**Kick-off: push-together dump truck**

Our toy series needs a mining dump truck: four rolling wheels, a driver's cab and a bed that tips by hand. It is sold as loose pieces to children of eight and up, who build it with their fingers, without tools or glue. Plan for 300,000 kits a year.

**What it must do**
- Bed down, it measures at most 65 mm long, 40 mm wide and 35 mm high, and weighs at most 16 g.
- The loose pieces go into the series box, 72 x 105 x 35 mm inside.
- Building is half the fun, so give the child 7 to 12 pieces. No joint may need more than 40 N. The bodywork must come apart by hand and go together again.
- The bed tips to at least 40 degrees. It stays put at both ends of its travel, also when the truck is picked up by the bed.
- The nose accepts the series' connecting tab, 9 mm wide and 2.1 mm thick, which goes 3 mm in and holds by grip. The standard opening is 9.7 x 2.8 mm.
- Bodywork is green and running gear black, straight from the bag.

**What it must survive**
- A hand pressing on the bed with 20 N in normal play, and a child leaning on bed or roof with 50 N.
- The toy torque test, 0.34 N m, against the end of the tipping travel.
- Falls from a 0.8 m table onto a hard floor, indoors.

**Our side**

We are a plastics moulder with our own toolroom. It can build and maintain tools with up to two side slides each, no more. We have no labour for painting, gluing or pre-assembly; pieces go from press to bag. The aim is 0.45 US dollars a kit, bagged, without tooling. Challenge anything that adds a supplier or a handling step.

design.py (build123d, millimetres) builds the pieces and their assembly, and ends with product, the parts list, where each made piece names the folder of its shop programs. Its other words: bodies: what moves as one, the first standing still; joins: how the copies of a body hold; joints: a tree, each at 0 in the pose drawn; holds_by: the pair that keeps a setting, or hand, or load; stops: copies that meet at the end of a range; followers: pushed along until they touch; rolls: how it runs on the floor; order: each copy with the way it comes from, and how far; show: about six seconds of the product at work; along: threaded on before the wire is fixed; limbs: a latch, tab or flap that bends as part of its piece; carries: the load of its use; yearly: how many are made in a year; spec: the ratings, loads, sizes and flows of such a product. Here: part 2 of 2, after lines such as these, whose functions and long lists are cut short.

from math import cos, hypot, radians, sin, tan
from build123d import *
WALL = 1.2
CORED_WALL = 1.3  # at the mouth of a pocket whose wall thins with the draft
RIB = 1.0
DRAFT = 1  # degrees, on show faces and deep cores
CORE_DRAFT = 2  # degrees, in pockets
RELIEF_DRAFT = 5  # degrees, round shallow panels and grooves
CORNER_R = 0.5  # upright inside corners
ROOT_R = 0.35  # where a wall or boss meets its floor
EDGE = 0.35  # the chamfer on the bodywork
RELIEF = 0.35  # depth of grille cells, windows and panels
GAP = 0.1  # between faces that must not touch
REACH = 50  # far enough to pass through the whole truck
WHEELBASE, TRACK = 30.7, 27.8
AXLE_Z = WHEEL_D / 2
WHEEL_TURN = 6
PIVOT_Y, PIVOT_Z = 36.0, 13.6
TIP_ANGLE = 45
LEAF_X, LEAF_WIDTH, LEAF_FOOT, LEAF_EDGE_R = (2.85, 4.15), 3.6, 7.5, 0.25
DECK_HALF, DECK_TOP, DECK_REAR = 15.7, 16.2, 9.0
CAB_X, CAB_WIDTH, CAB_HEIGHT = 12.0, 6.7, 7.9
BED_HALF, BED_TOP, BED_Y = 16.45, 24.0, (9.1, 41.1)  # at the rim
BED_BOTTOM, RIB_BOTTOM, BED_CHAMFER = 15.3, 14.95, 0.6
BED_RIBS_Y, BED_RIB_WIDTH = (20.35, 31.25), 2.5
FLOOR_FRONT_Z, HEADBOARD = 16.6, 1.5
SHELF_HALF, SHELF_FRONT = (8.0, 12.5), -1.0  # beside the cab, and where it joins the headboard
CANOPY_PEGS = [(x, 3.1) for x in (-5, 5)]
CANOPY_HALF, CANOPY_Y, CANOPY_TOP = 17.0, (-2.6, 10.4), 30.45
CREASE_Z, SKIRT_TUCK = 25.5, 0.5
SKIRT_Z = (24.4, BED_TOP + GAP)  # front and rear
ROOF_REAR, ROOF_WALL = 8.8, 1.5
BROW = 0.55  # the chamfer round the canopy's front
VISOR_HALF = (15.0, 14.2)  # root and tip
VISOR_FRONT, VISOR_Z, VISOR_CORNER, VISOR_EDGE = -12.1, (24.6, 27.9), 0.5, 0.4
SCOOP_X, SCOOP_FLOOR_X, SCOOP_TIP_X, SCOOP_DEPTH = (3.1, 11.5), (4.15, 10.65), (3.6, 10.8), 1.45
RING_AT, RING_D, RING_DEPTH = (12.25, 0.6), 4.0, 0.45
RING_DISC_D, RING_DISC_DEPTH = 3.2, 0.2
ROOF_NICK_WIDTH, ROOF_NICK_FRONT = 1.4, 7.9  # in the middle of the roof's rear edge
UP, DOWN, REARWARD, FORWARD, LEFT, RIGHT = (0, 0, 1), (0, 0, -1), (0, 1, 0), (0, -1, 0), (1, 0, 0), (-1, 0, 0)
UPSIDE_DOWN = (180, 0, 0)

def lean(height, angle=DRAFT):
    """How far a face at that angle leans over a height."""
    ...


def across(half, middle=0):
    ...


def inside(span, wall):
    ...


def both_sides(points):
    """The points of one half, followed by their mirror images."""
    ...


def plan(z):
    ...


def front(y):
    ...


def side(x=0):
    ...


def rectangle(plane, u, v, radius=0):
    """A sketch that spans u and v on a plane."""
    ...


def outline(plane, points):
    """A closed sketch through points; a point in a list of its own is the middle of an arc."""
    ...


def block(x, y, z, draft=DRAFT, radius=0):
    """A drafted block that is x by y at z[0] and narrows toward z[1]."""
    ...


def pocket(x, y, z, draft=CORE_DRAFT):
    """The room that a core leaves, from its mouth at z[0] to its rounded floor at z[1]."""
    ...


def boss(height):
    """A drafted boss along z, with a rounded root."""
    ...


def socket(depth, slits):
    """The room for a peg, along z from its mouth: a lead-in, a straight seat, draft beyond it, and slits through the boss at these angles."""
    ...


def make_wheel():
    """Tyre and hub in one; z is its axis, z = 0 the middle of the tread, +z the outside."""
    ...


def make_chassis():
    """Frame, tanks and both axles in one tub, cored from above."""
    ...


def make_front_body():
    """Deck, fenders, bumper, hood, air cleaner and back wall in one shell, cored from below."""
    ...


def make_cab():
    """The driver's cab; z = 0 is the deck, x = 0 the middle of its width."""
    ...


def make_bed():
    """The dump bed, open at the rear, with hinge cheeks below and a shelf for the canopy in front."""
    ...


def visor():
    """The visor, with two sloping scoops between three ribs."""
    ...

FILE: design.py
def make_canopy():
    """The roof block with its visor, cored from below."""
    (y0, y1), (z0, z1) = CANOPY_Y, VISOR_Z
    ceiling, eave = CANOPY_TOP - ROOF_WALL, EDGE + GAP
    shape = both_sides([(CANOPY_HALF - BROW, y0), (CANOPY_HALF, y0 + BROW), (CANOPY_HALF, y1)])
    profile = [(y0, SKIRT_Z[0]), (y1, SKIRT_Z[1]), (y1, CREASE_Z), (ROOF_REAR, CANOPY_TOP - EDGE), (ROOF_REAR - EDGE, CANOPY_TOP),
               (y0 + BROW + GAP, CANOPY_TOP), (y0, CANOPY_TOP - BROW - GAP)]
    section = both_sides([(CANOPY_HALF - SKIRT_TUCK, BED_TOP), (CANOPY_HALF, CREASE_Z), (CANOPY_HALF, CANOPY_TOP - eave), (CANOPY_HALF - eave, CANOPY_TOP)])
    with BuildPart() as canopy:
        # The block draws both ways from the crease round its sides
        extrude(outline(plan(CREASE_Z), shape), CANOPY_TOP - CREASE_Z, dir=UP, taper=DRAFT)
        extrude(outline(plan(CREASE_Z), shape), CREASE_Z - BED_TOP, dir=DOWN, taper=DRAFT)
        extrude(outline(side(), profile), REACH, both=True, mode=Mode.INTERSECT)
        extrude(outline(front(0), section), REACH, both=True, mode=Mode.INTERSECT)
        add(visor())

        # Sunk ring in the roof
        with BuildSketch(plan(CANOPY_TOP)):
            with Locations(RING_AT):
                Circle(RING_D / 2)
        extrude(amount=-RING_DEPTH, taper=RELIEF_DRAFT, mode=Mode.SUBTRACT)
        with BuildSketch(plan(CANOPY_TOP - RING_DEPTH)):
            with Locations(RING_AT):
                Circle(RING_DISC_D / 2)
        extrude(amount=RING_DEPTH - RING_DISC_DEPTH, taper=RELIEF_DRAFT)

        # Nick in the roof's rear edge
        add(block(across(ROOF_NICK_WIDTH / 2), (ROOF_NICK_FRONT, CANOPY_Y[1]), (CANOPY_TOP, CANOPY_TOP - RELIEF), RELIEF_DRAFT), mode=Mode.SUBTRACT)

        # Coring of the block, which follows its sloping back, and the notch for the bed's shelf
        with BuildPart(mode=Mode.SUBTRACT) as room:
            x = across(CANOPY_HALF - ROOF_WALL)
            draw = lean(ceiling - BED_TOP, CORE_DRAFT)
            loft([rectangle(plan(BED_TOP), x, (y0 + CORED_WALL, y1 - RIB), CORNER_R),
                  rectangle(plan(ceiling), inside(x, draw), (y0 + CORED_WALL + draw, ROOF_REAR - RIB), CORNER_R)], ruled=True)
            fillet(room.faces().sort_by(Axis.Z)[-1].edges(), ROOT_R)
        add(block(across(SHELF_HALF[1] + 2 * GAP), (0, REACH), (BED_TOP, CREASE_Z), CORE_DRAFT), mode=Mode.SUBTRACT)

        # Coring of the visor, which follows the scoops and goes deeper under the middle rib
        span = (VISOR_FRONT + CORED_WALL, y0 - GAP)
        with BuildPart(mode=Mode.SUBTRACT):
            add(block(across(VISOR_HALF[1] - CORED_WALL), span, (z0, z1), CORE_DRAFT, CORNER_R))
            extrude(outline(side(), [(VISOR_FRONT, z0), (y0, z0), (y0, z1 - SCOOP_DEPTH - CORED_WALL), (VISOR_FRONT, z1 - WALL)]), REACH, both=True, mode=Mode.INTERSECT)
            add(pocket(across(SCOOP_X[0] - WALL), inside(span, GAP), (z0, z1 - CORED_WALL)))

        # A middle rib that seats on the bed's shelf, and bosses for its pegs, each slit into two jaws
        add(block(across(RIB / 2), (y0 + WALL / 2, y1), (ceiling, CREASE_Z)) & room.part)
        for x, y in CANOPY_PEGS:
            with Locations((x, y, ceiling)):
                add(boss(ceiling - CREASE_Z), rotation=UPSIDE_DOWN)
            with Locations((x, y, CREASE_Z)):
                add(socket(ceiling - CREASE_Z, [0, 180]), mode=Mode.SUBTRACT)
    return canopy.part


WHEELS = {"front right": (-1, 0), "front left": (1, 0), "rear right": (-1, WHEELBASE), "rear left": (1, WHEELBASE)}

if __name__ == "__main__":
    wheel = make_wheel()
    assembly = Compound(children=[
        Location() * make_chassis(),  # Chassis-1
        Location() * make_front_body(),  # Front body-1
        Location((CAB_X, 0, DECK_TOP)) * make_cab(),  # Cab-1
        Location() * make_bed(),  # Bed-1
        Location() * make_canopy(),  # Canopy-1
        *[Location((way * TRACK / 2, y, AXLE_Z), (-WHEEL_TURN, 90 * way, 90)) * wheel for way, y in WHEELS.values()],  # Wheel
    ])

GREEN, BLACK = "#62c832 plastic", "#222222 plastic"
LEAF_SIDES = {"right": -1, "left": 1}
HAND = 50  # newtons: a child who leans on the truck
TWIST = 0.34  # newton metres: the toy torque test, against the tipping stop

# The kit is worked by hand: it has no drives, cables or boards.
product = {
    "name": "Long Haul toy dump truck kit",
    "yearly": 300000,
    "pieces": {
        "Chassis": {"folder": "chassis", "material": "ABS", "finish": BLACK},
        "Front body": {"folder": "front_body", "material": "ABS", "finish": GREEN},
        "Cab": {"folder": "cab", "material": "ABS", "finish": GREEN},
        "Bed": {"folder": "bed", "material": "ABS", "finish": GREEN},
        "Canopy": {"folder": "canopy", "material": "ABS", "finish": GREEN},
        "Wheel": {"folder": "wheel", "material": "ABS", "finish": BLACK},
    },
    "bodies": {
        "frame": ["Chassis-1", "Front body-1", "Cab-1"],
        "bed": ["Bed-1", "Canopy-1"],
        **{f"{name} wheel": [f"Wheel-{n}"] for n, name in enumerate(WHEELS, 1)},
    },
    # Pegs, post and sockets are drawn as moulded; the bosses and the cab's walls spring as they go together
    "joins": [
        ["Front body-1", "Chassis-1", "press"],
        ["Cab-1", "Front body-1", "press"],
        ["Canopy-1", "Bed-1", "press"],
        ["Bed-1", "Chassis-1", "snap"],
        *[[f"Wheel-{n}", "Chassis-1", "snap"] for n, _ in enumerate(WHEELS, 1)],
    ],
    "joints": [
        *[{"name": f"{name} wheel", "type": "hinge", "on": "frame", "moves": f"{name} wheel", "at": [way * TRACK / 2, y, AXLE_Z], "axis": LEFT}
          for name, (way, y) in WHEELS.items()],
        {"name": "bed tilt", "type": "hinge", "on": "frame", "moves": "bed", "at": [0, PIVOT_Y, PIVOT_Z], "axis": RIGHT,
         "range": [0, TIP_ANGLE], "holds_by": ["left leaf", "Chassis-1"]},  # both leaves hold alike
    ],
    "limbs": [{"name": f"{name} leaf", "of": "Bed-1", "at": [way * sum(LEAF_X) / 2, PIVOT_Y, BED_BOTTOM], "axis": [0, -way, 0], "range": [0, 4],
               "box": list(zip(sorted(way * x for x in inside(LEAF_X, -GAP)), across(LEAF_WIDTH / 2 + EDGE, PIVOT_Y), (LEAF_FOOT - GAP, BED_BOTTOM)))}
              for name, way in LEAF_SIDES.items()],
    "followers": [{"joint": f"{name} leaf", "between": [f"{name} leaf", "Chassis-1"], "toward": -1} for name in LEAF_SIDES],
    # Lowered, the bed lies on the tanks; tipped, its horns meet the rear housing's cross wall.
    "stops": [{"joint": "bed tilt", "at": angle, "between": ["Bed-1", "Chassis-1"]} for angle in (0, TIP_ANGLE)],
    "rolls": {"along": FORWARD, "wheels": [[f"{name} wheel", f"Wheel-{n}"] for n, name in enumerate(WHEELS, 1)]},
    "order": [
        {"put": ["Chassis-1"]},
        {"group": "front", "steps": [{"put": ["Front body-1"]}, {"put": ["Cab-1"], "from": UP, "travel": 12}]},
        {"put": ["@front"], "from": UP, "travel": 15},
        *[{"put": [f"Wheel-{n}"], "from": [way, 0, 0], "travel": 10} for n, (way, _) in enumerate(WHEELS.values(), 1)],
        {"group": "tipper", "steps": [{"put": ["Bed-1"]}, {"put": ["Canopy-1"], "from": UP, "travel": 10}]},
        {"put": ["@tipper"], "from": UP, "travel": 15},
    ],
    "show": [
        {"move": {"roll": -35}, "seconds": 1.4},
        {"move": {"bed tilt": TIP_ANGLE}, "seconds": 1.4},
        {"move": {"roll": -20}, "seconds": 0.8},
        {"move": {"bed tilt": 0}, "seconds": 1.1},
        {"move": {"roll": 20}, "seconds": 1.4},
    ],
    "carries": [{"on": ["Bed-1"], "newtons": 20}],
    "spec": {"grams": 13, "loads": [{"on": "Bed-1", "newtons": HAND, "way": DOWN, "at": [0, BED_RIBS_Y[1], FLOOR_FRONT_Z]},
                                    {"on": "Canopy-1", "newtons": HAND, "way": DOWN, "at": [0, CANOPY_PEGS[0][1], CANOPY_TOP]},
                                    {"joint": "bed tilt", "newton_metres": TWIST}]},
}
